Mechanics who look after motorbikes and small machinery keep asking us for a short digital torque wrench: a reversible ratchet that shows the torque as they pull. Their bolts run from 3 to 25 N·m, in both directions, and the reading should be within 4%. They often can't watch the screen, so it has to warn them by light and by sound when they get near the target and when they reach it. Someone will always pull too far, so 33 N·m must do no damage. At 25 N·m nobody should need more than 180 N with one hand.

It has to get into cramped places: at most 250 mm long, head no wider than 32 mm and no more than 20 mm high above the socket, clicks of 5 degrees or finer, under 400 g with batteries. It takes normal 3/8 inch sockets (ISO 1174, square 9.44 to 9.53 mm across flats), and a thumb push of 10 N at most should free the socket. Expect oily hands and swarf. Batteries must be a kind that any village shop sells, last 60 hours of use, and be changed with whatever is in your pocket. Our calibration bench connects with a USB Micro-B plug whose body is 10.6 x 8.5 mm, so leave room for that.

We'll make 20,000 a year. You know us: hand tools, steel and plastics, with a small electronics line and assembly at benches. One limit to watch is that our gear cutting can't go as fine as module 0.25.

---

**1. What the bolts and the hand ask for**

The largest bolt takes 25 N·m. I set full scale at 30 N·m, so that an overshoot still reads, and size the load path for that. The 33 N·m overload adds a tenth to every stress.

A 180 N pull at 25 N·m needs a lever of at least 139 mm. The beam in section 2 needs more length than that and puts the hand 183 mm from the drive: 25 / 0.183 = 137 N, and 164 N at full scale. With 13 mm of head in front and 49 mm of grip behind the hand, the wrench is 245 mm long.

**2. Measure in the shank, not at the square**

A torsion sleeve round the drive would read torque wherever the hand is. But the head already stands 17.6 mm from socket shoulder to lever top, of the 20 allowed, and the gauges would turn with the square and need sliding contacts. So the head's shank is a bending beam with two bonded gauge bridges.

The beam is milled to a waist 5 mm thick in a 15.5 mm round. The bridges sit 52 and 86 mm from the drive, where the moments are 30 x 131/183 = 21.5 N·m and 30 x 97/183 = 15.9 N·m. With a section modulus of 62.5 mm³ that gives 344 and 254 MPa, about 1,650 and 1,220 microstrain, and 2.1 and 1.6 mV/V. A 7 mm waist would halve the signal. The worst place is the head end of the flat, at 357 MPa, or 392 at 33 N·m. Hardened and tempered 42CrMo4 yields only at about 750 MPa, so a single overload does the beam no harm. Its fatigue life, with the notch effect of the fillet and the chrome on it, has to be worked out before release.

With one bridge the reading would depend on the hand. On flats 29 mm long, with the hand 158 mm from the drive, 10 mm off the mark would cost about 3.5%, since (148 − 55)/148 is 3.6% less than (158 − 55)/158, and 20 mm would cost 6 to 8%. A second bridge corrects this, but on such flats their centres would lie only 9 mm apart. Working back 52 mm to the drive from so short a base would multiply both bridges' errors about sixfold. So the flats are 54 mm long and the bridges 34 mm apart. The torque is then 2.53 times the front moment less 1.53 times the rear one (1 + 52/34 and 52/34), wherever the hand pulls. If the two err by 1.4% in opposite ways, with the hand 20 mm behind its mark, the torque is 1.4 x (2.53 x 151 + 1.53 x 117)/203 = 3.9% out, so each bridge has to hold 1.4%. Notches in both sides of the grip still mark the hand's place.

**3. Keep every other path away from the beam**

The hand's force goes from grip to steel tube to beam. The tube is 16 mm outside, pressed 0.03 mm tight on a 24 mm spigot and secured by two M3 screws. Screws and lead groove lie on the middle plane of the spigot, where sideways bending stresses it least.

The housing rides on the tube and clears the beam by 2 mm at its collar. The beam moves about 1 mm there (0.0015/2.5 x 54 x 32), which would use up a gap of 1 mm. A soft sponge ring closes the gap to oil and swarf. It is 3.5 mm thick where beam and bore are 2.75 mm apart, so at full scale it would stand about 0.25 mm open on one side. The ring must be 23 mm outside; the model below still has 22.

**4. A ratchet whose head carries the thrust**

At 30 N·m the teeth carry 30 / 0.0096 = 3,125 N. A single pawl with two horns reverses the drive, and each horn has three teeth. The gear has 48 teeth of module 0.4, 9.3 mm wide. Each loaded tooth takes 1,040 N. Taken a little outside the middle of the flank, 0.44 mm above a root 0.92 mm thick, that gives 6 x 1,040 x 0.44 / (9.3 x 0.92²) = about 350 MPa. One tooth alone would see three times that.

Clicks of 5 degrees need 72 teeth. With tips of 19.8 mm that is module 0.27 at most, so the 0.25 cutter, which we can't run. 72 teeth of module 0.3 need 22 mm tips and a head about 30 mm wide. The brief allows that, but with three teeth in mesh the root stress rises by a fifth (2,780 N on teeth three quarters the size). I choose the stronger teeth and the narrower head, and miss the target at 7.5 degrees. The gear must change to those 72 teeth, with pawl and head to suit. The fatigue life of case-hardened 16MnCr5 at 415 MPa (350 x 1.19) and the notch effect at the tooth root, the pawl's mesh and lift, its pivot and detent, and the cover and head round the larger pocket still have to be worked out. The model below doesn't have this gear and can't be released without it.

The gear could run in the cover plate, but then M2 screws would carry part of the thrust. Instead its ground tips run in the head's 19.9 mm pocket with 0.05 mm radial play, and the cover's bore clears the hub by 0.3 mm. The pawl's round back bears on its own pocket. A sprung ball on a ridge throws the pawl to either side, 68 degrees apart.

**5. Letting go of the socket**

The square is 9.5 mm. A pin down its middle holds a 3.5 mm ball 0.75 mm out. Pressing the button 2.5 mm brings a neck behind the ball, which can then sink 0.25 mm below the flat. The spring gives 1.26 N/mm x 6 mm = 7.6 N at full press.

**6. Cells inside the handle**

A coin cell of about 220 mAh allows 3.7 mA over 60 hours, and one 1,000 ohm bridge alone takes 3.3 mA at 3.3 V. The circuit is to power the two bridges in turn, so that together they take no more than that. Two AAA cells of about 1,000 mAh allow 16 mA, or 10 mA for the 100 hours I aim at. Side by side they are 21 mm wide and need a much fatter tube. End to end they fit inside the lever that the hand needs anyway.

The tube is the negative lead. A PVC sleeve insulates the cells, and a sunk contact leaves the circuit open if the front cell is reversed. The M14 brass cap has a 2.5 mm slot for a coin.

**7. A face for eyes, ears and oily fingers**

The housing holds a segment display and six silicone keys on one sheet, with light pipes for four lamps and three slots for a buzzer, which a film 0.1 mm thick closes from behind. Lamps, buzzer, switches, USB socket and the rest of the circuit still have to be placed on the board. The front shell is open on top. Four screws run from the rear shell through the board into the face panel and clamp the stack. The side port has a recess of 11.2 x 9.1 mm for the plug body and a captive soft cover.

**8. Making 20,000 a year**

- Head: forged 42CrMo4 with 5 degrees of draft, machined, hardened, spigot ground, chromed. The pockets for gear and pawl are round.
- Gear: cold-headed 16MnCr5, hobbed, case hardened with the rim of the ball's hole masked, tips ground. Its hubs are smaller than the tooth roots, so the hob runs clear.
- Pawl: metal injection moulding, hardened, back ground.
- Lever: zinc die casting. Cover: stamped C45, drilled and tapped.
- Tube: sawn S235, bored, threaded, with milled screw seats. Cap: turned brass.
- Shells, panel and grip core: ABS mouldings, with a slide for the port. The TPE skin is moulded over the core.
- Lens and lamp strip: PC. Key mat: compression-moulded silicone. Port cover: moulded TPE.
- Release pin (C45) and cell contact (brass): cold headed, with the release pin's necks turned. Contact holder: moulded PA6. Cell sleeve: cut PVC tube. Board: FR4.
- Springs: coiled from wire.
- Bought: gauges, display, sound film, foam pads, balls, dowel, screws, solder tag, spacer, washer, sponge ring, cells, leads and the board's components.

**9. Order of assembly**

1. Slide the sponge ring on the beam. Fit contact, holder and red lead, then press on the tube. Fit the solder tag with its screw.
2. Bond, wire and coat the two gauges.
3. Fit detent spring, ball, lever and pawl with grease, then the pawl screw. Its clean thread gets threadlocker, like those of the cover and beam screws.
4. Build spring, pin, dowel and ball into the gear and stake the ball's rim. Fit gear, cover and two screws.
5. Press on the grip. Add the rear shell, then spacer, washer and second beam screw, so that this screw tightens on metal.
6. Lay in the board with its display and solder the leads beside the glass and in front of it. Glue the film behind the panel's slots. Add front shell, key mat and glazed panel, and drive four screws.
7. Fit port cover, sleeve, cells and cap. Calibrate in both directions, with the pull at two places on the grip, so that each bridge gets its own factor.

**10. Check against the brief**

- 3 to 25 N·m both ways: covered by the 30 N·m scale. At 3 N·m the bridges give 0.21 and 0.16 mV/V; to be tested.
- Error within 4%: 3.9% by calculation, with the hand 20 mm behind the notch, if each bridge holds 1.4%. To be tested with the hand at the notch and 20 mm to either side of it.
- Warning by light and sound: light pipes and sound slots are provided; lamps, buzzer and circuit are still to be designed and tested. Nothing slips, so the user must stop pulling.
- No damage at 33 N·m: beam 392 MPa and teeth 385 MPa by calculation, or about 455 in the teeth of the finer gear, if all three teeth share the load. That sharing, the square round its ball hole, the pawl, the head's pocket walls and the tube's press fits in grip and on spigot are to be tested.
- Pull at 25 N·m: met, 137 N of the 180 allowed with the hand at the notch, and 153 N (25 / 0.163) with it 20 mm nearer the head.
- Length: met, 245 mm. The larger gear, with 2.2 mm more across its tips, makes it about 247: to be checked against the 250 once drawn. Head: met, 28 mm wide, or about 30 with 72 teeth, where 32 is allowed, and 17.6 mm high, where 20 is.
- Clicks of 5 degrees: missed, 7.5.
- Mass: not shown yet. The model comes to about 370 g with two cells of 11.5 g, against a limit of 400. Whether the wider head and the board's components stay within the other 30 g is to be added up once they are drawn, and weighed.
- 3/8 inch square: 9.5 mm is within the standard, but only 0.03 mm below its upper limit; to be gauged after hardening.
- Release push: 7.6 N from the spring; friction on the ball is to be tested.
- Oil and swarf: to be tested, with the thicker ring in the collar. The sound slots, 1 mm wide, would let both onto the board, so the film behind them keeps them out. The buzzer is to be tested through it.
- Cells: AAA, changed with a coin: met. 60 hours, and the step-up supply as the cells run down: to be tested.
- USB plug: met, 0.3 mm clear on each side, if the body's corners are rounded by at least 0.2 mm.
- Module limit: met, 0.4, or 0.3 with 72 teeth.

design.py (build123d, millimetres) builds the pieces and their assembly, and ends with product, the parts list, where each made piece names the folder of its shop programs. Part 1 of 2:

FILE: design.py
"""Digital torque wrench, 30 N m, with a 3/8 inch quick-release ratchet.

Pieces are drawn lying face up: x across, y from the butt to the head, z toward the display.
"""
from functools import cache
from itertools import accumulate
from math import acos, cos, degrees, dist, radians, sin, sqrt, tan

from build123d import *


PLAY = 0.1  # running fits, off the shaft
WALL, DRAFT = 2.2, 1.5  # mouldings
UP = (Align.CENTER, Align.CENTER, Align.MIN)
DOWN = (Align.CENTER, Align.CENTER, Align.MAX)

# Head, about the drive axis. Rows: y, half width, half height, fullness of the section
DRIVE_Y = 232
HEAD_ROWS = [(13, 1.5, 1.9, 2.5), (12.7, 3.7, 4.4, 3), (12, 5.8, 6.4, 3.5), (10.7, 8, 7.6, 4.5), (8.7, 10.3, 7.9, 5.5), (6, 12.1, 8, 6.5), (2, 13.5, 8, 7.5),
             (-3, 14, 8, 7.5), (-8, 14, 8, 7.5), (-13, 13.3, 8, 7), (-17.5, 11.8, 7.9, 5.5), (-21, 9.6, 7.7, 3.8), (-24, 7.3, 7.1, 2.6),
             (-27, 5.8, 6.4, 2.1), (-29.5, 5.5, 5.9, 2), (-32, 5.9, 6.1, 2), (-34, 6.9, 6.9, 2), (-35.5, 8, 8, 2)]
FORGE_DRAFT = 5
FACE = 7.25  # both flat faces, from the middle plane
RECESS_Z, RECESS_R, RECESS_ANGLE, RECESS_END = 6.3, 3.8, 24, -29.5
HUB_D, PIVOT_Y, STEM_D = 13.5, -13.5, 5
STEM_HOLE, STEM_HOLE_Y = 5.2, PIVOT_Y - 0.1  # set back, so that the pocket carries the pawl's load and the zinc stem none
COVER_SCREWS, COUNTERSINK = [(-8.5, -8), (8.5, -8)], 4.7
COVER_T, COVER_R, COVER_EAR, COVER_TAIL = 2.5, 10.7, 3, 7.9
COVER_HOLE = 13.9  # clear of the gear: the cover only keeps it in
POCKET_D, PAWL_D, DECK = 19.9, 14.5, 4.75  # greased pockets for gear and pawl, whose walls carry the thrust of both, and their floor
LEDGE = COVER_T - FACE
DETENT_BALL, DETENT_BORE, DETENT_TILT, DETENT_Z = 4, 4.2, 15, -1.5

# Sensing beam, the head's shank
FLANGE_D, FLANGE_Y = 17, (-38, -37, -35.7, -34.5)
BEAM_D, BEAM_END = 15.5, -125
SPIGOT_D, SPIGOT_L, SPIGOT_TIGHT = 13.5, 24, 0.03  # pressed into the tube
WAIST_W, WAIST_Y, WAIST_R = 5, (-96, -42), 5  # 344 MPa and 2.1 mV/V at the front gauge at 30 N m
GAUGE, GAUGE_Y = (0.3, 10, 7), (-52, -86)  # two, to find the torque wherever the hand is; their seats are masked from the chrome, and sealed with the gauges' coat
BEAM_SCREWS, BEAM_TAP_Z = (-120, -108), 1
GROOVE_W, GROOVE_FLOOR, GROOVE_Y = 3, 4.2, -98.5  # takes the red lead along the spigot and out to the left

# Ratchet gear; its square is ISO 1174 3/8 inch
TEETH, MODULE, FLANK_ANGLE = 48, 0.4, 25  # three teeth share 30 N m at 350 MPa in their roots
TIP_R, ROOT_R, ROOT_ROUND = (POCKET_D - PLAY) / 2, MODULE * (TEETH / 2 - 1.25), 0.1  # the ground tips run in the pocket
GEAR_Z = (LEDGE + PLAY, DECK - PLAY)
HUB_PLAY, HUB_TOP, SHOULDER = 0.2, FACE + 0.15, -FACE - 0.75
SQUARE, SQUARE_L, SQUARE_CORNERS, SQUARE_ROOT, BALL_Z = 9.5, 11, 12.4, 0.3, SHOULDER - 5.5
SOCKET_BALL, BALL_HOLE, LIP_ANGLE, STAKE = 3.5, 3.7, 32, (2.1, 2.7, 0.3)  # a ring punch (radii, depth) stakes a lip over the ball

# Quick release
BUTTON_D, BUTTON_Z, BUTTON_TOP = 8.5, HUB_TOP - 1, HUB_TOP + 2
PIN_D, LAND_R, NECK_R, STROKE = 5.5, 2, 1, 2.5
PIN_FOOT, LAND_OVER, NECK_TOP, GUIDE_Z = BALL_Z - 2.6, 0.5, BALL_Z + 3.7, BALL_Z + 2.1
DOWEL, DOWEL_Z, DOWEL_R = (1.5, 5), LEDGE - COVER_T / 2, 1.45  # the dowel keeps the pin in, and the cover's bore the dowel
DOWEL_WAY = (DOWEL_Z - DOWEL[0] / 2, DOWEL_Z + DOWEL[0] / 2 + STROKE + 0.5)
BALL_X = LAND_R + SOCKET_BALL / 2
SPRING_BORE = 7.4

# Coil springs: outside, wire, active coils, free and fitted length
RELEASE_SPRING = (7, 0.6, 4, 11.5, 8)
DETENT_SPRING = (3.8, 0.45, 8, 11, 8)
CELL_SPRING = (4, 0.5, 9, 12.5, 8)  # lands within an LR03's 4.3 flat; 3.5 to 7 N from the shortest cells to the longest

# Pawl and lever, about their pivot
THROW = 34
PAWL_TEETH, PAWL_TIP_R, BACKLASH, SEAT = (12.5, 20, 27.5), 9.3, 0.4, 4.5  # degrees round the gear once the pawl is drawn in by SEAT
NOSE_GAP, THRUST_ANGLE = 0.25, 35  # between pawl and tooth tips; of the load to the line of centres
CAM_R, CAM_OFFSET, CAM_ANGLE, CAM_SWEEP, LOBE_ANGLE = 5.4, 3.4, 48, 48, 60  # flanks of the detent ridge
KEY_FLAT, KEY_Z, PAWL_SCREW_Z, LEVER_HOLE = 1.9, DECK - 2.5, DECK - 4.5, (4.7, 5.4)
LEVER_HUB_D, LEVER_TOP, LEVER_ARM, LEVER_TIP_R, LEVER_T = 5.8, RECESS_Z + 3.3, 9.1, 1.3, 2.2

# Handle tube and cells (IEC LR03), from the butt
TUBE_D, TUBE_WALL, TUBE_Y = 16, 1.5, (2.2, DRIVE_Y + BEAM_END + SPIGOT_L)
CAP_HEAD, CAP_THREAD, CAP_PITCH, CAP_L, CAP_FLOOR, COIN_SLOT = 2, 14, 1, 7, 1.5, (2.5, 1.2)
CAP_D, CAP_RELIEF, CAP_BORE, CAP_SEAT = 15.5, (12.6, 2), 4.6, (3.9, 1.2)  # the seat grips the spring's first coil
CELL_D, CELL_L = 10.3, 44.3
CELL_Y = TUBE_Y[0] + CAP_FLOOR + CELL_SPRING[4]
CONTACT_Y = CELL_Y + 2 * CELL_L
CONTACT_D, CONTACT_T, CONTACT_PIN, CONTACT_L = 5.5, 1, 3, 2.4  # its pin is knurled
HOLDER_Y, HOLDER_FLOOR = (CONTACT_Y - 0.5, DRIVE_Y + BEAM_END), 1.6  # its rim keeps a reversed cell off the contact
SOLDER_ROOM, HOLDER_BOSS, HOLDER_KEY = 1.1, (5.4, 1), (1.1, 2.5)  # the boss shuts the solder joint in; the key lies in the spigot's groove
SEAT_END = HOLDER_Y[0] - 0.3  # of the tube's bored seat
SLEEVE_D, SLEEVE_WALL, SLEEVE_Y, SLEEVE_L, SLEEVE_MOUTH = 12.6, 0.9, 9.4, 89.8, 12.3
LEAD_D = 0.9
FLAT_Z, FLAT_L = 0.4 - TUBE_D / 2, 6.5  # seats on the tube for tag and spacer
TAG_Y, TAG_EYE, TAG_T = DRIVE_Y + BEAM_SCREWS[0], 10.5, 0.3

# Grip. Rows: y, half width, half height
GRIP_ROWS = [(0.1, 9, 9), (0.9, 11.3, 10.3), (2.3, 13.3, 11.6), (4.5, 14.9, 12.6), (7.5, 15.5, 13), (11, 15, 12.6), (14.5, 15.7, 12.9), (19, 16.4, 13.3),
             (26, 16.8, 13.6), (36, 17.2, 13.9), (49, 17.3, 14), (62, 17.2, 13.8), (72, 16.8, 13.5), (81, 16.3, 13.1), (88.5, 15.9, 12.7)]
GRIP_END, GRIP_FULL, SKIN, PROUD = GRIP_ROWS[-1][0], 2.6, 1.2, 0.3
HOLLOW_ROWS = [(5.5, 11.6, 8.9), (12, 12.2, 9.3), (22, 12.7, 9.5), (96, 13.6, 10.35)]
NECK, NECK_END, PEG_D, PEGS, BUTT_D = (14.6, 11.4), 95.5, 3.6, [(-4.5, 90.7), (4.5, 90.7)], 19
GRIP_RIBS, GRIP_RIB_T, GRIP_RIB_END, GRIP_TIGHT = 6, 1.1, 88, 0.1  # they are pressed on the tube and carry the hand's load to it
INLAY = [(12.8, 82.6, 1.2), (-5.4, 79.2, 5), (-6.6, 49, 150), (-5.6, 16, 6), (12.8, 13.4, 1), (12.8, 19.3, 1), (3.4, 20.7, 2), (2.5, 49, 150), (3.8, 75.5, 2), (12.8, 77.4, 1.2)]  # x, y, corner radius
SCOOP = [(-11.9, 78), (-11, 74), (-10.9, 60), (-10.9, 45), (-10.7, 30), (-9.8, 20), (-8.3, 14.8), (-4, 11.9), (3, 10.9), (9, 9.6), (11.3, 6.9), (9, 5), (1, 6),
         (-6, 8.2), (-10.3, 12.5), (-12.4, 20), (-13, 30), (-13.2, 45), (-13.1, 60), (-12.8, 74)]
SCOOP_DEPTH = 0.45
STRIP_X, STRIP_Y, STRIP_L, STRIP_W, STRIP_FLARE = 12, 48, 62, 9, 20  # at their root; the flare holds the edge of the skin down
NOTCH_Y, NOTCH_X, NOTCH_R = 49, 17.15, 7  # marks where the hand pulls

# Housing. Outlines: x, y of the right half
SHELL = [(0, 192.4), (6, 192), (11, 190.9), (14.3, 189.1), (16.3, 186.8), (17.3, 184), (18.1, 178.5), (19, 165), (19.5, 139), (19, 112),
         (18.1, 100), (17.5, 95), (16.8, 92.4), (15.4, 90.9), (12.5, 90.2), (7, 90), (0, 90)]
PANEL_BASE = [(0, 190.7), (5, 190.4), (9.5, 189.5), (12.4, 188), (14.8, 184.8), (15.8, 180), (16.6, 165), (16.9, 141), (16.4, 113), (15.7, 103), (15.2, 99), (14, 97), (11, 96.3), (6, 96.2), (0, 96.2)]
PANEL_FACE = [(0, 188.9), (4.5, 188.6), (8.5, 187.6), (11.5, 186.1), (13.6, 183.4), (14.5, 179), (15.1, 165), (15.4, 141), (15.1, 113), (14.6, 104.5), (14.3, 101.5), (13.2, 100.3), (11, 100), (6, 100), (0, 100)]
FRONT, BACK = (15.5, 1.5), (-14, 5.5)  # height of each shell and how far its side rounds in
PANEL_T, PANEL_LAND, DECK_END = 2.5, 0.6, 97
PANEL_TOP = FRONT[0] + PANEL_T
SHOULDER_ROWS = [(90.7, 16.1, 13.6), (95.5, 16.1, 13.6)]  # from the grip up to the housing
COLLAR_D, COLLAR_BORE, COLLAR_Y = 23.5, 21, (187, 195.3)  # the bore clears the beam as it bends
SEAL, SEAL_Y, SEAL_LIP = (22, 15, 3), 191, 19.5  # a foam ring shuts the collar, and is too soft to carry load past the gauge
LIP_H = 1.5
SCREWS = [(-11.7, 99.8), (11.7, 99.8), (-10.5, 182.5), (10.5, 182.5)]
SCREW_Z, BOSS_D, POST_D, RIB = -0.6, 7.2, 4.8, 1.3
SPACER, WASHER = (6, 3.2, 3), (9, 3.2, 0.8)  # outside, bore, length: the rear shell's screw is tightened on metal
MOUNT_Y, MOUNT_Z, MOUNT_D = DRIVE_Y + BEAM_SCREWS[1], FLAT_Z - SPACER[2], 11.8
SADDLES = (97.8, 101.8, MOUNT_Y)
PORT, PORT_R, PORT_MOUTH, PORT_FLOOR = (11.2, 9.1), 1.2, (8.4, 3.4), 1.05  # the recess takes the 10.6 x 8.5 body of a USB Micro-B plug, the mouth its shell
PORT_PLANE = Plane.YZ.shift_origin((0, 114.25, 7.8)).offset(17.5)
FLAP_T, FLAP_LEAN, FLAP_GAP, FLAP_SQUEEZE = 1.3, 5, 0.15, 0.2  # the cover lies on the recess's floor and plugs the mouth
STRAP, STUD_X, STUD, BARB = (3.2, 0.7), -8.6, (2, 1.55), (3, 1.2)  # it hangs on a strap with a barbed stud
TAB, NAIL_ROOM = (1.5, 3.6, 0.6), (3.6, 5)  # a nail goes under its tab
WINDOW, WINDOW_AT, LENS, LENS_T = (13, 30), (-2.3, 136.7), (15.5, 32.5), 1.2
LAMP_X, LAMP_Y, LAMP_PITCH, LAMP_STRIP, LAMP_PIPE = 11.5, 136.4, 7.3, (4.2, 30), 2
LAMPS = [(k - 1.5) * LAMP_PITCH for k in range(4)]
SLOTS, SLOT_W, SLOT_Y = [(-2.5, 3.2), (0, 3.6), (2.5, 3.2)], 1, 171  # x, length
SOUND_FILM = (10, 7, 0.1)  # glued behind the slots, against oil and swarf
KEY, KEY_PITCH, KEY_Y, KEY_CORNERS, KEY_GAP, KEY_PROUD = 6, 9.25, 109.8, (1, 3.2), 0.25, 1.2
KEYS = [(i * KEY_PITCH, j * KEY_PITCH / 2) for j in (1, -1) for i in (-1, 0, 1)]
MAT, MAT_T, MAT_CORNER, SWITCH_H, SWITCH_GAP = (26.4, 17.6), 0.8, 4.5, 2.5, 0.3

# Board and display glass
BOARD_Z, BOARD_T, BOARD_HOLE, LEAD_DRILL = 9, 1.2, 2.5, 0.8
BOARD_TOP = BOARD_Z + BOARD_T
BOARD = [(14.6, 96.6), (14.6, 107), (15.6, 108), (15.6, 120.4), (14.6, 121.4), (14.6, 180), (13.6, 185), (10.5, 187.3), (5, 188.6)]
BOARD_EDGE = [*BOARD, *[(-x, y) for x, y in BOARD[:3:-1] + BOARD[:1]]]
CELL_PADS, GAUGE_PADS = [(-13, 123.5), (-13, 121)], [(x, y) for y in (175.6, 177.8, 150.6, 152.8) for x in (11.3, 13.3)]  # clear of the glass, where an iron reaches
GLASS, GLASS_T, GLASS_PLATE, GLASS_LEDGE, GLASS_Z = (15.5, 34), 2.8, 1.3, 2.5, BOARD_TOP + 2
GLASS_PINS = [(GLASS[0] / 2 + GLASS_LEDGE + 1.25, 2 * k - 13) for k in range(14)]
FOAM, FOAM_AT = (4, 3), [(-8, 127.4), (-8, 152.1)]  # under the free edge of the glass
GLASS_PADS = [(WINDOW_AT[0] + x, WINDOW_AT[1] + y) for x, y in GLASS_PINS]


def polar(r, angle):
    return Vector(r * cos(radians(angle)), r * sin(radians(angle)))


def oval(y, w, h, full=GRIP_FULL, lean=0):
    """A section across y. full: 2 is an ellipse, 6 nearly square; lean: draft from the middle plane."""
    points = []
    for k in range(24):
        x, z, _ = polar(1, 15 * k - 90)
        r = (abs(x) ** full + abs(z) ** full) ** (-1 / full)
        points.append(((w - tan(radians(lean)) * h * abs(r * z)) * r * x, y, h * r * z))
    return Face(Wire([Edge.make_spline(points, periodic=True, parameters=list(range(25)))]))


def outline(half, z=0, inset=0, ends=0, spacing=None):
    """A symmetric outline at height z, drawn in by inset all round and by more across."""
    whole = lambda p: p + [(-x, y) for x, y in p[-2:0:-1]]
    w, middle, reach = max(half)[0], (half[0][1] + half[-1][1]) / 2, (half[0][1] - half[-1][1]) / 2
    points = [(x * (1 - (inset + ends) / w), middle + (y - middle) * (1 - (inset + ends / 2) / reach), z) for x, y in whole(half)]
    guide = whole(spacing or half)
    return Face(Wire([Edge.make_spline(points, periodic=True, parameters=[0, *accumulate(map(dist, guide, guide[1:] + guide[:1]))])]))


def turned(profile, axis=Axis.Z):
    """A solid of revolution from (radius, place along the axis)."""
    with BuildPart() as body:
        with BuildSketch(Plane.XZ if axis == Axis.Z else Plane.XY):
            with BuildLine():
                Polyline(*profile, close=True)
            make_face()
        revolve(axis=axis)
    return body.part


def post(d, z0, z1, draft=1):
    """A boss or core pin along z: d across at its tip z1, and wider toward z0."""
    return turned([(0, z0), (d / 2 + abs(z1 - z0) * tan(radians(draft)), z0), (d / 2, z1), (0, z1)])


def rod(d, y0, y1):
    return turned([(0, y0), (d / 2, y0), (d / 2, y1), (0, y1)], Axis.Y)


# ---- Ratchet head

def detent_axis():
    """At the detent ball's centre as it lies on the pawl's flank; z runs into its bore."""
    cam = polar(CAM_OFFSET, THROW + CAM_ANGLE - 90)
    back = sqrt((CAM_R + DETENT_BALL / 2) ** 2 - cam.X ** 2) - cam.Y
    return Pos(0, PIVOT_Y - back, DETENT_Z) * Rot(90 - DETENT_TILT, 0, 0)


DETENT_SEAT = sqrt((DETENT_BALL / 2) ** 2 - (DETENT_SPRING[0] / 2 - DETENT_SPRING[1]) ** 2)
DETENT_DEPTH = DETENT_SEAT + DETENT_SPRING[4] - 0.1
DRILL_POINT = tan(radians(31))


def drilled(d, depth):
    return turned([(0, 0), (d / 2, 0), (d / 2, depth), (0, depth + d / 2 * DRILL_POINT)])


def cover_corners(grow=0):
    """Circles (centre, radius) that the cover's outline wraps, anticlockwise."""
    return [(Vector(p), r + grow) for p, r in (((0, 0), COVER_R), (COVER_SCREWS[0], COVER_EAR), ((0, PIVOT_Y), COVER_TAIL), (COVER_SCREWS[1], COVER_EAR))]


def wrapped(circles):
    """For each circle of a belt round them: where the belt arrives, and where it leaves."""
    ways = [degrees(acos((r - s) / (b - a).length)) for (a, r), (b, s) in zip(circles, circles[1:] + circles[:1])]
    normals = [(b - a).normalized().rotate(Axis.Z, -way) for (a, _), (b, _), way in zip(circles, circles[1:] + circles[:1], ways)]
    return [(c + normals[k - 1] * r, c + normals[k] * r) for k, (c, r) in enumerate(circles)]


def belt(circles):
    ends = wrapped(circles)
    with BuildSketch() as sketch:
        with BuildLine():
            for k, (arrive, leave) in enumerate(ends):
                TangentArc(arrive, leave, tangent=Line(ends[k - 1][1], arrive) % 1)
        make_face()
    return sketch.sketch


@cache
def head_forging():
    with BuildPart() as forging:
        loft([oval(y, w, h, full, FORGE_DRAFT * min(full - 2, 1)) for y, w, h, full in HEAD_ROWS])
        a, b, c, d = FLANGE_Y
        add(turned([(0, BEAM_END - 2), (BEAM_D / 2, BEAM_END - 1), (BEAM_D / 2, a), (FLANGE_D / 2, b), (FLANGE_D / 2, c), (FLANGE_D / 2 - 2, d + 0.4), (0, d + 0.4)], Axis.Y))
    return forging.part

def make_head():
    with BuildPart() as head:
        add(head_forging())
        with Locations((0, 0, FACE + 2), (0, 0, -FACE - 2)):
            Box(40, -2 * RECESS_END, 4, mode=Mode.SUBTRACT)
        with BuildSketch(Plane.XY.offset(RECESS_Z)):  # V recess for the lever
            with Locations((0, PIVOT_Y)):
                Circle(RECESS_R)
                side = polar(RECESS_R, RECESS_ANGLE)
                far = Vector(side.X + (side.Y + PIVOT_Y - RECESS_END) * tan(radians(RECESS_ANGLE)), RECESS_END - PIVOT_Y)
                Polygon((side.X, side.Y), (-side.X, side.Y), (-far.X, far.Y), (far.X, far.Y), align=None)
        extrude(amount=2, mode=Mode.SUBTRACT)
        with BuildSketch(Plane.XY.offset(LEDGE)):
            add(belt(cover_corners()))
        extrude(amount=-COVER_T - 1, mode=Mode.SUBTRACT)
        with BuildSketch(Plane.XY.offset(DECK)):
            Circle(POCKET_D / 2)
            with Locations((0, PIVOT_Y)):
                Circle(PAWL_D / 2)
        extrude(amount=LEDGE - DECK, mode=Mode.SUBTRACT)
        Hole(HUB_D / 2)
        with Locations((0, STEM_HOLE_Y)):
            Hole(STEM_HOLE / 2)
        with Locations(*[(x, y, FACE) for x, y in COVER_SCREWS]):
            CounterSinkHole(1.1, COUNTERSINK / 2, counter_sink_angle=90)
        with Locations(detent_axis() * Pos(0, 0, -1)):
            add(drilled(DETENT_BORE, DETENT_DEPTH + 1), mode=Mode.SUBTRACT)
        with BuildSketch():  # the waist that bends under the gauge
            with Locations(*[(side * (WAIST_W / 2 + 10), sum(WAIST_Y) / 2) for side in (-1, 1)]):
                RectangleRounded(20, WAIST_Y[1] - WAIST_Y[0], WAIST_R)
        extrude(amount=BEAM_D, both=True, mode=Mode.SUBTRACT)
        r, shoulder = (SPIGOT_D + SPIGOT_TIGHT) / 2, BEAM_END + SPIGOT_L
        add(turned([(0, BEAM_END), (r - 0.6, BEAM_END), (r, BEAM_END + 0.6), (r, shoulder), (10, shoulder), (10, BEAM_END - 3), (0, BEAM_END - 3)], Axis.Y), mode=Mode.SUBTRACT)
        with Locations(*[(0, y, -BEAM_D / 2) for y in BEAM_SCREWS]):
            add([drilled(3, BEAM_D / 2 + BEAM_TAP_Z), drilled(2.5, BEAM_D / 2 + BEAM_TAP_Z + 1.5)], mode=Mode.SUBTRACT)
        with BuildSketch(Plane.XY.offset(GROOVE_FLOOR)):
            for end in ((0, BEAM_END), (-BEAM_D / 2, GROOVE_Y)):
                SlotArc(Edge.make_line((0, GROOVE_Y), end), GROOVE_W)
        extrude(amount=BEAM_D / 2, mode=Mode.SUBTRACT)
    return head.part


def half_gap(r):
    """Half the angle between two gear teeth at radius r."""
    involute = lambda a: tan(a) - a
    base = MODULE * TEETH / 2 * cos(radians(FLANK_ANGLE))
    return 90 / TEETH + degrees(involute(acos(base / r)) - involute(radians(FLANK_ANGLE)))


def tooth_gap():
    flank = [polar(r, half_gap(r)) for r in (ROOT_R + ROOT_ROUND, MODULE * TEETH / 2, TIP_R + 0.2)]
    with BuildSketch() as gap:
        with BuildLine():
            ThreePointArc(*flank)
            Line(flank[-1], (flank[-1].X, 0))
            mirror(about=Plane.XZ)
            ThreePointArc(flank[0], (ROOT_R, 0), (flank[0].X, -flank[0].Y))
        make_face()
    return gap.sketch


def gear_bores():
    """Diameter and floor of each step, from the button down."""
    return [(BUTTON_D, BUTTON_Z - STROKE), (SPRING_BORE, BUTTON_Z - RELEASE_SPRING[4]), (PIN_D, GUIDE_Z), (2 * (LAND_R + PLAY), SHOULDER - SQUARE_L)]

def make_gear(staked=True):
    hub, corner, tip, face, hole = (HUB_D - HUB_PLAY) / 2, SQUARE_CORNERS / 2, SHOULDER - SQUARE_L, SQUARE / 2, BALL_HOLE / 2
    lip = SOCKET_BALL / 2 / cos(radians(LIP_ANGLE)) - (face - BALL_X - PLAY / 2) * tan(radians(LIP_ANGLE))
    rim = [(hole, face - (hole - lip) / tan(radians(LIP_ANGLE))), (lip, face), (STAKE[0], face), (STAKE[0], face - STAKE[2]), (STAKE[1], face)] if staked else [(hole, face)]
    with BuildPart() as gear:
        add(turned([(0, HUB_TOP), (hub - 0.4, HUB_TOP), (hub, HUB_TOP - 0.4), (hub, GEAR_Z[1]), (TIP_R, GEAR_Z[1]), (TIP_R, GEAR_Z[0]), (hub, GEAR_Z[0]),
                    (hub, SHOULDER), (corner, SHOULDER), (corner, tip + 1.7), (corner - 1.7, tip), (0, tip)]))
        with BuildSketch(Plane.XY.offset(SHOULDER)):
            Circle(TIP_R)
            Rectangle(SQUARE, SQUARE, mode=Mode.SUBTRACT)
        extrude(amount=-SQUARE_L, mode=Mode.SUBTRACT)
        fillet(gear.faces().filter_by(Plane.XY).sort_by_distance((0, 0, SHOULDER))[0].inner_wires()[0].edges(), SQUARE_ROOT)
        with BuildSketch(Plane.XY.offset(GEAR_Z[0])):
            with PolarLocations(0, TEETH):
                add(tooth_gap())
        extrude(amount=GEAR_Z[1] - GEAR_Z[0], mode=Mode.SUBTRACT)
        with Locations((0, 0, HUB_TOP)):
            for d, floor in gear_bores():
                Cylinder(d / 2, HUB_TOP - floor, align=DOWN, mode=Mode.SUBTRACT)
        with Locations(Location((0, 0, BALL_Z), (0, 90, 0))):
            add(turned([(0, 0), (hole, 0), *rim, (STAKE[1], face + 1), (0, face + 1)]), mode=Mode.SUBTRACT)
        with Locations(Location((0, 0, DOWEL_Z), (0, 90, 0))):
            Cylinder((DOWEL[0] + PLAY) / 2, hub + 1, align=DOWN, mode=Mode.SUBTRACT)
    return gear.part


def pin_neck():
    """From the pin's foot upward: the land that holds the ball out, the ramp and the neck."""
    r, ramp = PIN_D / 2 - PLAY, BALL_Z + LAND_OVER
    return [(LAND_R - 0.3, PIN_FOOT), (LAND_R, PIN_FOOT + 0.3), (LAND_R, ramp), (NECK_R, ramp + LAND_R - NECK_R), (NECK_R, NECK_TOP), (r, NECK_TOP + r - NECK_R)]


def pin_profile(shank):
    r, button = PIN_D / 2 - PLAY, BUTTON_D / 2 - PLAY
    return [(0, PIN_FOOT), *shank, (r, BUTTON_Z), (button, BUTTON_Z), (button, BUTTON_TOP - 0.6), (button - 0.5, BUTTON_TOP - 0.15), (0, BUTTON_TOP)]


def make_release_pin():
    r, (low, high) = PIN_D / 2 - PLAY, DOWEL_WAY
    return turned(pin_profile([*pin_neck(), (r, low), (DOWEL_R, low), (DOWEL_R, high), (r, high)]))


def make_pawl(stock=0):
    """Its teeth fit the gear's when load has taken up the play of both. stock: left on its round back for grinding."""
    r, clear, relief = (PAWL_D - PLAY) / 2 + stock, TIP_R + 0.02, TIP_R + NOSE_GAP
    loaded = Vector(0, PIVOT_Y) + polar(PLAY, -90 - THRUST_ANGLE)
    seated = lambda radius, angle: (polar(radius, angle - 90) - loaded).rotate(Axis.Z, -THROW - SEAT)
    flanks = ((clear, -1), (PAWL_TIP_R, -1), (PAWL_TIP_R, 1), (clear, 1))
    teeth = [seated(radius, angle + side * half_gap(radius) + BACKLASH * (side < 0)) for angle in PAWL_TEETH for radius, side in flanks]
    teeth[0] = seated(relief, PAWL_TEETH[0] - half_gap(relief) + BACKLASH)
    horn, lobe, nose = teeth[-1].normalized() * r, polar(r, LOBE_ANGLE - 90), -PIVOT_Y - relief
    cam = polar(CAM_OFFSET, -90 - CAM_ANGLE)
    on_cam = lambda angle: (way := polar(1, angle - 90)) * (cam.dot(way) + sqrt(CAM_R ** 2 - CAM_OFFSET ** 2 + cam.dot(way) ** 2))
    with BuildPart() as pawl:
        with BuildSketch(Plane.XY.offset(GEAR_Z[0])) as shape:
            with BuildLine():
                RadiusArc((0, nose), polar(nose, 90 - THROW), nose)
                RadiusArc(polar(nose, 90 - THROW), teeth[0], -relief)
                Polyline(*teeth, horn)
                RadiusArc(horn, lobe, r)
                Line(lobe, on_cam(CAM_SWEEP))
                RadiusArc(on_cam(CAM_SWEEP), on_cam(0), CAM_R)
                mirror(about=Plane.YZ)
            make_face()
            x, y, _ = on_cam(CAM_SWEEP)
            fillet([shape.vertices().sort_by_distance((side * x, y, 0))[0] for side in (1, -1)], 0.6)
        extrude(amount=GEAR_Z[1] - GEAR_Z[0])
        with BuildSketch(Plane.XY.offset(KEY_Z)):
            Circle(STEM_D / 2)
            split(bisect_by=Plane.XZ.offset(-KEY_FLAT))
        extrude(amount=DECK, mode=Mode.SUBTRACT)
        with Locations(Location((0, 0, GEAR_Z[0]), (180, 0, 0))):
            CounterBoreHole(1.1, 2.15, PAWL_SCREW_Z - GEAR_Z[0])
    return pawl.part


def make_lever(tapped=True):
    under, tip = RECESS_Z + PLAY, Vector(0, -LEVER_ARM)
    with BuildPart() as lever:
        with BuildSketch(Plane.XY.offset(under)):
            add(belt([(Vector(), LEVER_HUB_D / 2 - 0.2), (tip, LEVER_TIP_R)]))
            add(belt([(Vector(0, -3.7), 0.85), (Vector(0, -7.3), 0.45)]), mode=Mode.SUBTRACT)
        extrude(amount=LEVER_T)
        hub, stem = LEVER_HUB_D / 2, (STEM_D - PLAY) / 2
        add(turned([(0, KEY_Z), (stem, KEY_Z), (stem, under), (hub, under), (hub - 0.1, LEVER_TOP - 0.4), (hub - 0.5, LEVER_TOP), (0, LEVER_TOP)]))
        with Locations((0, KEY_FLAT - PLAY / 2, DECK)):  # the flat that drives the pawl
            Box(STEM_D, 1, DECK, align=(Align.CENTER, Align.MIN, Align.MAX), mode=Mode.SUBTRACT)
        if tapped:
            with Locations((0, 0, KEY_Z)):
                add([drilled(2, LEVER_HOLE[0]), drilled(1.6, LEVER_HOLE[1])], mode=Mode.SUBTRACT)
    return lever.part


def make_cover():
    with BuildPart() as cover:
        with BuildSketch():
            add(belt(cover_corners(-PLAY)))
            Circle(COVER_HOLE / 2, mode=Mode.SUBTRACT)
            with Locations(*COVER_SCREWS):
                Circle(1, mode=Mode.SUBTRACT)
        extrude(amount=COVER_T)
    return cover.part


def make_ring(outer, bore, length):
    return turned([(bore / 2, 0), (outer / 2, 0), (outer / 2, length), (bore / 2, length)])


def make_spring(outer, wire, coils, free, fitted):
    return make_ring(outer, outer - 2 * wire, fitted)


# ---- Handle tube and cells

def make_tube():
    (y0, y1), r, bore = TUBE_Y, TUBE_D / 2, TUBE_D / 2 - TUBE_WALL
    with BuildPart() as tube:
        add(turned([(r, y0), (r, y1), (SPIGOT_D / 2 + 0.3, y1), (SPIGOT_D / 2, y1 - 0.3), (SPIGOT_D / 2, SEAT_END), (bore, SEAT_END),
                    (bore, y0 + CAP_L + 2), (CAP_THREAD / 2, y0 + CAP_L + 2), (CAP_THREAD / 2, y0)], Axis.Y))
        with Locations(*[(0, DRIVE_Y + y, FLAT_Z) for y in BEAM_SCREWS]):
            Box(TUBE_D, FLAT_L, 1, align=DOWN, mode=Mode.SUBTRACT)
            Cylinder(1.7, TUBE_WALL + 1, align=UP, mode=Mode.SUBTRACT)
    return tube.part


def make_end_cap():
    r, thread, relief, bore, seat = CAP_D / 2, CAP_THREAD / 2, CAP_RELIEF[0] / 2, CAP_BORE / 2, CAP_SEAT[0] / 2
    with BuildPart() as cap:
        add(turned([(0, -CAP_HEAD), (r, -CAP_HEAD), (r, 0), (relief, 0), (relief, CAP_RELIEF[1]), (thread, CAP_RELIEF[1]), (thread, CAP_L - 0.7),
                    (thread - 0.7, CAP_L), (bore, CAP_L), (bore, CAP_FLOOR + CAP_SEAT[1]), (seat, CAP_FLOOR + CAP_SEAT[1]), (seat, CAP_FLOOR), (0, CAP_FLOOR)]))
        with Locations((0, 0, -CAP_HEAD)):
            Box(TUBE_D, COIN_SLOT[0], COIN_SLOT[1], align=UP, mode=Mode.SUBTRACT)
    return cap.part


def contact_profile():
    r, pin = CONTACT_D / 2, CONTACT_PIN / 2
    return [(0, 0), (r - 0.3, 0), (r, 0.3), (r, CONTACT_T), (pin, CONTACT_T), (pin, CONTACT_T + CONTACT_L - 0.3), (pin - 0.2, CONTACT_T + CONTACT_L), (0, CONTACT_T + CONTACT_L)]


def make_contact():
    return turned(contact_profile())


def make_contact_holder():
    (z0, z1), r, hole = (y - CONTACT_Y for y in HOLDER_Y), (SPIGOT_D - PLAY) / 2, (CONTACT_PIN - 0.05) / 2
    back, room, boss, lead = CONTACT_T + HOLDER_FLOOR, CONTACT_T + CONTACT_L + SOLDER_ROOM, HOLDER_BOSS[0] / 2, LEAD_D / 2 + 0.15
    with BuildPart() as holder:
        add(turned([(r, z0), (r - 0.1, z1), (r - 1.3, z1), (r - 1.4, back), (boss + 0.1, back), (boss, room + HOLDER_BOSS[1]), (lead, room + HOLDER_BOSS[1]), (lead, room),
                    (hole, room), (hole, CONTACT_T), (CONTACT_D / 2 + 0.3, CONTACT_T), (CONTACT_D / 2 + 0.4, z0)]))
        with BuildSketch(Plane.XY.offset(z1)):
            with Locations((r - 1.3, 0)):
                Rectangle(HOLDER_KEY[0], GROOVE_W - 2 * PLAY, align=(Align.MIN, Align.CENTER))
        extrude(amount=HOLDER_KEY[1])
    return holder.part


def make_sleeve():
    r, bore, mouth = SLEEVE_D / 2, SLEEVE_D / 2 - SLEEVE_WALL, SLEEVE_MOUTH / 2
    return turned([(mouth, 0), (r, 0), (r, SLEEVE_L), (bore, SLEEVE_L), (bore, mouth - bore)])


# ---- Grip: a hard core, which stands through the rubber skin that is moulded over it

@cache
def grip_body(grow=0):
    return Solid.make_loft([oval(y - grow * max(0, 1 - y / 7), w + grow, h + grow).outer_wire() for y, w, h in GRIP_ROWS])


@cache
def grip_islands():
    with BuildPart() as islands:
        with BuildSketch() as inlay:  # alike on the back
            Polygon(*[p[:2] for p in INLAY], align=None)
            for x, y, r in sorted(INLAY, key=lambda p: p[2]):
                fillet(inlay.vertices().sort_by_distance((x, y, 0))[0], r)
        extrude(amount=20, both=True)
        for side in (-1, 1):
            with BuildSketch(Plane((side * STRIP_X, STRIP_Y, 0), x_dir=(0, 1, 0), z_dir=(side, 0, 0))):
                SlotOverall(STRIP_L, STRIP_W)
            extrude(amount=7, taper=-STRIP_FLARE)
    return islands.part


@cache
def core_blank():
    with BuildPart() as core:
        add(grip_body(PROUD))
        add(grip_islands(), mode=Mode.INTERSECT)
        with Locations(*[(side * (NOTCH_X + NOTCH_R), NOTCH_Y) for side in (-1, 1)]):
            Cylinder(NOTCH_R, 20, mode=Mode.SUBTRACT)
        add([grip_body(-SKIN), rod(BUTT_D, 0, 4)])
        extrude(oval(GRIP_END, *NECK), NECK_END - GRIP_END, dir=(0, 1, 0))
    return core.part


@cache
def grip_hollow():
    start, crest = HOLLOW_ROWS[0][0], (TUBE_D - GRIP_TIGHT) / 2
    root = GRIP_RIB_T + 2 * (GRIP_RIB_END - start) * tan(radians(0.5))
    with BuildPart() as ribs:
        with BuildSketch():
            with Locations((0, start)):
                Trapezoid(root, GRIP_RIB_END - start, 89.5, align=(Align.CENTER, Align.MIN))
        rib = extrude(amount=TUBE_D)
        add([rib.rotate(Axis.Y, 360 * k / GRIP_RIBS) for k in range(1, GRIP_RIBS)])
        add(turned([(0, start), (crest, start), (crest, GRIP_RIB_END - 3), (crest + 0.8, GRIP_RIB_END), (0, GRIP_RIB_END)], Axis.Y), mode=Mode.SUBTRACT)
    with BuildPart() as hollow:
        loft([oval(*row) for row in HOLLOW_ROWS], ruled=True)
        add(ribs.part, mode=Mode.SUBTRACT)
        add(rod(2 * crest, -1, start))
    return hollow.part


def make_grip_core():
    with BuildPart() as core:
        add(core_blank())
        add(grip_hollow(), mode=Mode.SUBTRACT)
        with Locations(*PEGS):
            Hole(PEG_D / 2)
    return core.part


@cache
def skin_blank():
    with BuildPart() as scoop:
        with BuildSketch():
            with BuildLine():
                Spline(*SCOOP, SCOOP[0])
            make_face()
        extrude(amount=20)
        add(grip_body(-SCOOP_DEPTH), mode=Mode.SUBTRACT)
    return grip_body() - scoop.part


def make_grip_skin():
    with BuildPart() as skin:
        add(skin_blank())
        for taken in (grip_body(-SKIN), grip_islands(), rod(BUTT_D, 0, 4)):
            add(taken, mode=Mode.SUBTRACT)
    return skin.part


# ---- Housing

@cache
def shell_body(height, rounding, wall=0, past=0):
    """The outside of a shell from the parting to its height, or the room inside it, which runs past the parting."""
    top = height + (wall if height < 0 else wall / 4)  # the rear shell has a floor, the front one is open
    levels = [t * top for t in (0, 0.25, 0.5, 0.7, 0.87, 1)]
    levels[0] = -past * top / abs(top)
    return Solid.make_loft([outline(SHELL, z, wall + z * top / abs(top) * tan(radians(DRAFT)), rounding * (z / top) ** 4).outer_wire() for z in levels])


def shell_outside(height, rounding):
    with BuildPart() as shell:
        loft([oval(*row) for row in (GRIP_ROWS[-1], *SHOULDER_ROWS)], ruled=True)
        (y0, y1), r = COLLAR_Y, COLLAR_D / 2
        add(turned([(0, y0), (r, y0), (r, y1 - 1.1), (r - 0.5, y1 - 0.3), (COLLAR_BORE / 2 - 1, y1 + 0.2), (0, y1 + 0.2)], Axis.Y))
        split(bisect_by=Plane.XY, keep=Keep.TOP if height > 0 else Keep.BOTTOM)
        split(bisect_by=Plane((0, GRIP_END + 0.05, 0), z_dir=polar(1, 90).rotate(Axis.X, -1 if height > 0 else 1)))  # draft on the end face
        add(shell_body(height, rounding))
    return shell.part


def shell_room(height, rounding):
    """The room with its two mouths: one takes the grip's neck on two pegs, the other clears the beam."""
    side = 1 if height > 0 else -1
    with BuildPart() as room:
        extrude(oval(GRIP_END - 1, *(r + PLAY for r in NECK)), 9.5, dir=(0, 1, 0))
        with Locations(*PEGS):
            add(post(PEG_D - 3 * PLAY, side * (NECK[1] + 0.5), side * (NECK[1] - 1.7)), mode=Mode.SUBTRACT)
        add([rod(SEAL_LIP, COLLAR_Y[0] - 2, SEAL_Y), rod(COLLAR_BORE, SEAL_Y, COLLAR_Y[1] + 1), shell_body(height, rounding, WALL, 2)])
    return room.part

def port_opening(length=4):
    """The recess for the cover, its strap and a nail; the socket's mouth and the stud's hole."""
    with BuildPart() as opening:
        with BuildSketch(PORT_PLANE):
            RectangleRounded(*PORT, PORT_R)
            SlotCenterPoint((STUD_X / 2, 0), (STUD_X, 0), STRAP[0] + 2 * FLAP_GAP)
            with Locations((PORT[0] / 2, 0)):
                RectangleRounded(2 * NAIL_ROOM[0], NAIL_ROOM[1], 2)
        extrude(amount=length)
        with BuildSketch(PORT_PLANE):
            RectangleRounded(*PORT_MOUTH, PORT_R)
            with Locations((STUD_X, 0)):
                Circle(STUD[0] / 2)
        extrude(amount=-2)
    return opening.part


def make_front_shell():
    with BuildPart() as room:
        add(shell_room(*FRONT))
        with Locations((0, DECK_END, FRONT[0] - WALL)):
            Box(50, 20, 5, align=(Align.CENTER, Align.MAX, Align.MIN), mode=Mode.SUBTRACT)
        with BuildSketch():  # the wall is thicker behind the port
            x, y, z = PORT_PLANE.origin
            with Locations((x - PORT_FLOOR + z * tan(radians(1)), y + NAIL_ROOM[0] / 2)):
                Rectangle(3, PORT[0] + NAIL_ROOM[0] + 2, align=(Align.MIN, Align.CENTER))
        extrude(amount=FRONT[0], taper=-1, mode=Mode.SUBTRACT)
    with BuildPart() as shell:
        add(shell_outside(*FRONT))
        add(room.part, mode=Mode.SUBTRACT)
        extrude(outline(SHELL, 0, WALL / 2), LIP_H + 0.2, dir=(0, 0, 1), mode=Mode.SUBTRACT)
        add(port_opening(), mode=Mode.SUBTRACT)
    return shell.part


def screw_wells():
    with BuildPart() as wells:
        with Locations(*SCREWS):
            add([post(4.6, BACK[0] - 1, SCREW_Z), post(BOARD_HOLE, BOARD_Z + 1, SCREW_Z - 1)])
        with Locations((0, MOUNT_Y)):
            add([post(WASHER[0] + 0.4, BACK[0] - 1, MOUNT_Z), post(SPACER[0] + PLAY, -TUBE_D / 2 + 2, MOUNT_Z - 1)])
    return wells.part


def make_rear_shell():
    with BuildPart() as inside:
        with Locations(*SCREWS):
            add([post(BOSS_D, BACK[0], LIP_H), post(POST_D, LIP_H, BOARD_Z)])
        with Locations((0, MOUNT_Y)):
            add(post(MOUNT_D, BACK[0], -TUBE_D / 2 + 2))
        lean = (LIP_H - BACK[0]) * tan(radians(DRAFT / 2))
        for y, x0, width in (*((y, 0, RIB) for y in SADDLES), (SCREWS[0][1], SCREWS[1][0], BOSS_D - 1)):  # saddles for the tube, and ties to the wall
            for side in (-1, 1):
                with BuildSketch(Plane.YZ.offset(side * x0)):
                    with Locations((y, BACK[0])):
                        Trapezoid(width + 2 * lean, LIP_H - BACK[0], 90 - DRAFT / 2, align=(Align.CENTER, Align.MIN))
                extrude(amount=side * 20)
        add(rod(TUBE_D, *TUBE_Y), mode=Mode.SUBTRACT)
        with Locations((0, TUBE_Y[1] / 2)):
            Box(TUBE_D, TUBE_Y[1], 5, align=UP, mode=Mode.SUBTRACT)
    with BuildPart() as shell:
        add(shell_outside(*BACK))
        extrude(outline(SHELL, 0, WALL / 2 + PLAY), LIP_H, dir=(0, 0, 1))
        add(shell_room(*BACK) - inside.part, mode=Mode.SUBTRACT)
        with Locations(*SCREWS):
            add(post(POST_D, LIP_H, BOARD_Z))
        add(screw_wells(), mode=Mode.SUBTRACT)
    return shell.part

def key_outlines(grow=0):
    """Six keys; the four outer corners of the block are well rounded."""
    with BuildSketch() as keys:
        with Locations(*KEYS):
            Rectangle(KEY + 2 * grow, KEY + 2 * grow)
        corners = keys.vertices().sort_by_distance((0, 0, 0))
        fillet(corners[-4:], KEY_CORNERS[1] + grow)
        fillet([keys.vertices().sort_by_distance(c)[0] for c in corners[:-4]], KEY_CORNERS[0] + grow)
    return keys.sketch


def make_face_panel():
    under = FRONT[0]
    with BuildPart() as panel:
        loft([outline(PANEL_BASE, under), outline(PANEL_BASE, under + PANEL_LAND, 0.02), outline(PANEL_FACE, PANEL_TOP, spacing=PANEL_BASE)], ruled=True)
        with Locations(*SCREWS):
            add(post(POST_D - 0.2, under, BOARD_TOP))
            add(turned([(0, BOARD_TOP), (0.9, BOARD_TOP), (0.85, under), (0.25, PANEL_TOP - 1.1), (0, PANEL_TOP - 1.1)]), mode=Mode.SUBTRACT)
        with BuildSketch(Plane.XY.offset(under)):  # ribs that centre it in the shell
            with Locations(*[(side * 14.6, 127) for side in (-1, 1)]):
                SlotOverall(12, 1.2, rotation=90)
        extrude(amount=-1.5)
        with BuildSketch(Plane.XY.offset(PANEL_TOP)):
            with Locations(WINDOW_AT):
                RectangleRounded(*LENS, 0.8)
            with Locations((LAMP_X, LAMP_Y)):
                SlotOverall(*LAMP_STRIP[::-1], rotation=90)
        extrude(amount=-LENS_T, mode=Mode.SUBTRACT)
        with BuildSketch(Plane.XY.offset(PANEL_TOP)):
            with Locations(WINDOW_AT):
                RectangleRounded(*WINDOW, 0.8)
            with Locations(*[(LAMP_X, LAMP_Y + y) for y in LAMPS]):
                Circle(LAMP_PIPE / 2 + 2 * PLAY)
            for x, length in SLOTS:
                with Locations((x, SLOT_Y)):
                    SlotOverall(length, SLOT_W, rotation=90)
            with Locations((0, KEY_Y)):
                add(key_outlines(KEY_GAP))
        extrude(amount=-PANEL_T, mode=Mode.SUBTRACT)
    return panel.part


def make_lens():
    with BuildPart() as lens:
        with BuildSketch():
            RectangleRounded(LENS[0] - 2 * PLAY, LENS[1] - 2 * PLAY, 0.8)
        extrude(amount=LENS_T)
    return lens.part


def make_lamp_strip():
    with BuildPart() as strip:
        with BuildSketch():
            SlotOverall(LAMP_STRIP[1] - 2 * PLAY, LAMP_STRIP[0] - 2 * PLAY, rotation=90)
        extrude(amount=LENS_T + 0.4)
        fillet(strip.edges().group_by(Axis.Z)[-1], 1)
        with Locations(*[(0, y) for y in LAMPS]):  # light pipes down to the lamps
            add(post(LAMP_PIPE - 0.1, 0, BOARD_TOP + 1.5 - PANEL_TOP + LENS_T))
    return strip.part


def make_key_mat():
    sheet = FRONT[0] - BOARD_TOP - MAT_T
    with BuildPart() as mat:
        with BuildSketch(Plane.XY.offset(sheet)) as base:
            Rectangle(*MAT)
            chamfer(base.vertices().group_by(Axis.Y)[0], MAT_CORNER)
        extrude(amount=MAT_T)
        with BuildSketch(Plane.XY.offset(sheet + MAT_T)):
            add(key_outlines())
        extrude(amount=PANEL_T + KEY_PROUD)
        fillet(mat.edges().group_by(Axis.Z)[-1], 0.4)
        with BuildSketch():  # walls that stand on the board
            Rectangle(MAT[0], 1.2)
            with GridLocations(KEY_PITCH, 0, 2, 1):
                Rectangle(1.2, MAT[1])
        extrude(amount=sheet)
        with Locations(*KEYS):
            add(post(2.6, sheet, SWITCH_H + SWITCH_GAP, 5))
    return mat.part


def make_port_cover():
    stud, barb = (STUD[0] + PLAY) / 2, BARB[0] / 2
    with BuildPart() as cover:
        with BuildSketch():
            RectangleRounded(*(size - 2 * FLAP_GAP for size in PORT), PORT_R)
        extrude(amount=2 * FLAP_T)
        with Locations((PORT[0] / 2, 0, TAB[2])):
            Box(2 * TAB[0], TAB[1], FLAP_T, align=UP)
        split(bisect_by=Plane.XY.offset(FLAP_T).rotated((-FLAP_LEAN, 0, 0)), keep=Keep.BOTTOM)  # its face leans with the wall
        with BuildSketch():
            SlotCenterPoint((STUD_X / 2, 0), (STUD_X, 0), STRAP[0])
        extrude(amount=STRAP[1])
        with BuildSketch():
            RectangleRounded(*(size + 2 * FLAP_SQUEEZE for size in PORT_MOUTH), PORT_R + FLAP_SQUEEZE)
        extrude(amount=-PORT_FLOOR)
        chamfer(cover.edges().group_by(Axis.Z)[0], 2 * FLAP_SQUEEZE)
        with Locations((STUD_X, 0)):
            add(turned([(0, 0), (stud, 0), (stud, -STUD[1]), (barb, -STUD[1]), (barb, -STUD[1] - 0.3), (stud - 0.2, -STUD[1] - BARB[1]), (0, -STUD[1] - BARB[1])]))
    return cover.part


def make_board():
    with BuildPart() as board:
        with BuildSketch():
            Polygon(*BOARD_EDGE, align=None)
            with Locations(*SCREWS):
                Circle(BOARD_HOLE / 2, mode=Mode.SUBTRACT)
            with Locations(*GLASS_PADS, *CELL_PADS, *GAUGE_PADS):
                Circle(LEAD_DRILL / 2, mode=Mode.SUBTRACT)
        extrude(amount=BOARD_T)
    return board.part


# ---- Bought parts

def make_glass():
    with BuildPart() as glass:
        Box(*GLASS, GLASS_T, align=UP)
        with Locations((GLASS[0] / 2 + GLASS_LEDGE / 2, 0)):
            Box(GLASS_LEDGE, GLASS[1], GLASS_PLATE, align=UP)
    return glass.part


def make_glass_pin():
    edge, leg, tip = GLASS[0] / 2 + GLASS_LEDGE, GLASS_PINS[0][0], BOARD_Z - 1 - GLASS_Z
    with BuildPart() as pin:
        with BuildSketch(Plane.XZ):
            Polygon((edge - 1.5, GLASS_PLATE), (edge, GLASS_PLATE), (edge, 0), (edge - 1.5, 0), (edge - 1.5, -0.3), (leg - 0.15, -0.3), (leg - 0.15, tip),
                    (leg + 0.15, tip), (leg + 0.15, GLASS_PLATE + 0.3), (edge - 1.5, GLASS_PLATE + 0.3), align=None)
        extrude(amount=0.25, both=True)
    return pin.part


def make_gauge():
    return Box(*GAUGE, align=(Align.MIN, Align.CENTER, Align.CENTER))


def make_ball(d):
    return Sphere(d / 2)


def make_cell():
    r = CELL_D / 2
    return turned([(0, 0), (r - 0.4, 0), (r, 0.5), (r, CELL_L - 1.7), (r - 0.4, CELL_L - 1.2), (1.85, CELL_L - 1.2), (1.85, CELL_L), (0, CELL_L)])


def make_foam_pad():
    return Box(*FOAM, GLASS_Z - BOARD_TOP, align=UP)


def make_sound_film():
    return Box(*SOUND_FILM, align=DOWN)


def make_dowel():
    r, length = DOWEL[0] / 2, DOWEL[1]
    return turned([(0, 0), (r - 0.15, 0), (r, 0.15), (r, length - 0.15), (r - 0.15, length), (0, length)])


def make_solder_tag():
    with BuildPart() as tag:
        with BuildSketch():
            Circle(2.75)
            SlotCenterPoint((TAG_EYE / 2, 0), (TAG_EYE, 0), 3)
            Circle(1.6, mode=Mode.SUBTRACT)
            with Locations((TAG_EYE, 0)):
                Circle(0.7, mode=Mode.SUBTRACT)
        extrude(amount=TAG_T)
    return tag.part


def make_screw(d, length, head, key=0, point=0.25):
    """head: its outline from the shank to the top; key: a hexagon socket's size, or 0 for a cross recess."""
    top = head[-1][1]
    with BuildPart() as screw:
        add(turned([(0, -length), (max(d / 2 - point, 0.2), -length), (d / 2, point - length), *head, (0, top)]))
        with BuildSketch(Plane.XY.offset(top)):
            if key:
                RegularPolygon(key / 2, 6, major_radius=False)
            else:
                Rectangle(d, d / 4)
                Rectangle(d / 4, d)
        extrude(amount=-0.4 * d, mode=Mode.SUBTRACT)
    return screw.part


if __name__ == "__main__":
    STAND = Rot(90, 0, 0)
    HEAD = STAND * Pos(0, DRIVE_Y)
    PIVOT = HEAD * Pos(0, PIVOT_Y) * Rot(0, 0, THROW)
    along = lambda y: STAND * Pos(0, y) * Rot(-90, 0, 0)
    from_back = lambda x, y, z: STAND * Pos(x, y, z) * Rot(180, 0, 0)
    DISPLAY = STAND * Pos(*WINDOW_AT, GLASS_Z)
    cell, gauge, glass_pin, foam_pad = make_cell(), make_gauge(), make_glass_pin(), make_foam_pad()
    cover_screw = make_screw(2, 14, [(1, -1.24), (2.24, 0)], 1.3)
    beam_screw = make_screw(3, 8, [(1.5, 0), (2.85, 0), (2.85, 0.25), (2.6, 0.7), (2, 1.25), (1.3, 1.65)], 2)
    pawl_screw = make_screw(2, 6, [(1, 0), (2, 0), (2, 0.7), (1.2, 1.6)])
    housing_screw = make_screw(2.2, 16, [(1.1, 0), (2.1, 0), (2.1, 1.1), (1.4, 1.8)], point=1.75)
    assembly = Compound(children=[
        HEAD * make_head(),  # Head-1
        HEAD * make_gear(),  # Ratchet gear-1
        HEAD * make_release_pin(),  # Release pin-1
        HEAD * Pos(0, 0, BUTTON_Z - RELEASE_SPRING[4]) * make_spring(*RELEASE_SPRING),  # Release spring-1
        HEAD * Pos(BALL_X, 0, BALL_Z) * make_ball(SOCKET_BALL),  # Socket ball-1
        HEAD * Pos(-DOWEL_R - PLAY, 0, DOWEL_Z) * Rot(0, -90, 0) * make_dowel(),  # Dowel-1
        PIVOT * make_pawl(),  # Pawl-1
        PIVOT * make_lever(),  # Reversing lever-1
        from_back(0, DRIVE_Y + PIVOT_Y, PAWL_SCREW_Z) * pawl_screw,  # Pawl screw-1
        HEAD * detent_axis() * make_ball(DETENT_BALL),  # Detent ball-1
        HEAD * detent_axis() * Pos(0, 0, DETENT_SEAT) * make_spring(*DETENT_SPRING),  # Detent spring-1
        HEAD * Pos(0, 0, -FACE) * make_cover(),  # Cover plate-1
        *[HEAD * Pos(x, y, FACE - 0.11) * cover_screw for x, y in COVER_SCREWS],  # Cover screw
        *[HEAD * Pos(WAIST_W / 2, y) * gauge for y in GAUGE_Y],  # Strain gauge
        STAND * make_tube(),  # Handle tube-1
        along(SEAL_Y) * make_ring(*SEAL),  # Collar seal-1
        *[from_back(0, y, z) * beam_screw for y, z in ((TAG_Y, FLAT_Z - TAG_T), (MOUNT_Y, MOUNT_Z - WASHER[2]))],  # Beam screw
        from_back(0, TAG_Y, FLAT_Z) * Rot(0, 0, 180) * make_solder_tag(),  # Solder tag-1
        from_back(0, MOUNT_Y, FLAT_Z) * make_ring(*SPACER),  # Spacer-1
        from_back(0, MOUNT_Y, MOUNT_Z) * make_ring(*WASHER),  # Washer-1
        along(CONTACT_Y) * Rot(0, 0, -90) * make_contact_holder(),  # Contact holder-1
        along(CONTACT_Y) * make_contact(),  # Cell contact-1
        along(SLEEVE_Y) * make_sleeve(),  # Cell sleeve-1
        *[along(CELL_Y + k * CELL_L) * cell for k in range(2)],  # Cell
        along(TUBE_Y[0] + CAP_FLOOR) * make_spring(*CELL_SPRING),  # Cell spring-1
        along(TUBE_Y[0]) * make_end_cap(),  # End cap-1
        STAND * make_grip_core(),  # Grip core-1
        STAND * make_grip_skin(),  # Grip skin-1
        STAND * make_rear_shell(),  # Rear shell-1
        STAND * make_front_shell(),  # Front shell-1
        STAND * make_face_panel(),  # Face panel-1
        *[from_back(x, y, SCREW_Z) * housing_screw for x, y in SCREWS],  # Housing screw
        STAND * Pos(*WINDOW_AT, PANEL_TOP - LENS_T) * make_lens(),  # Lens-1
        STAND * Pos(LAMP_X, LAMP_Y, PANEL_TOP - LENS_T) * make_lamp_strip(),  # Lamp strip-1
        STAND * Pos(0, SLOT_Y, FRONT[0]) * make_sound_film(),  # Sound film-1
        STAND * Pos(0, KEY_Y, BOARD_TOP) * make_key_mat(),  # Key mat-1
        STAND * PORT_PLANE.location * make_port_cover(),  # Port cover-1
        STAND * Pos(0, 0, BOARD_Z) * make_board(),  # Circuit board-1
        *[STAND * Pos(x, y, BOARD_TOP) * foam_pad for x, y in FOAM_AT],  # Foam pad
        DISPLAY * make_glass(),  # Display glass-1
        *[DISPLAY * Pos(0, y) * glass_pin for _, y in GLASS_PINS],  # Display pin
    ])

    def at(x, y, z):
        return [x, -z, y]
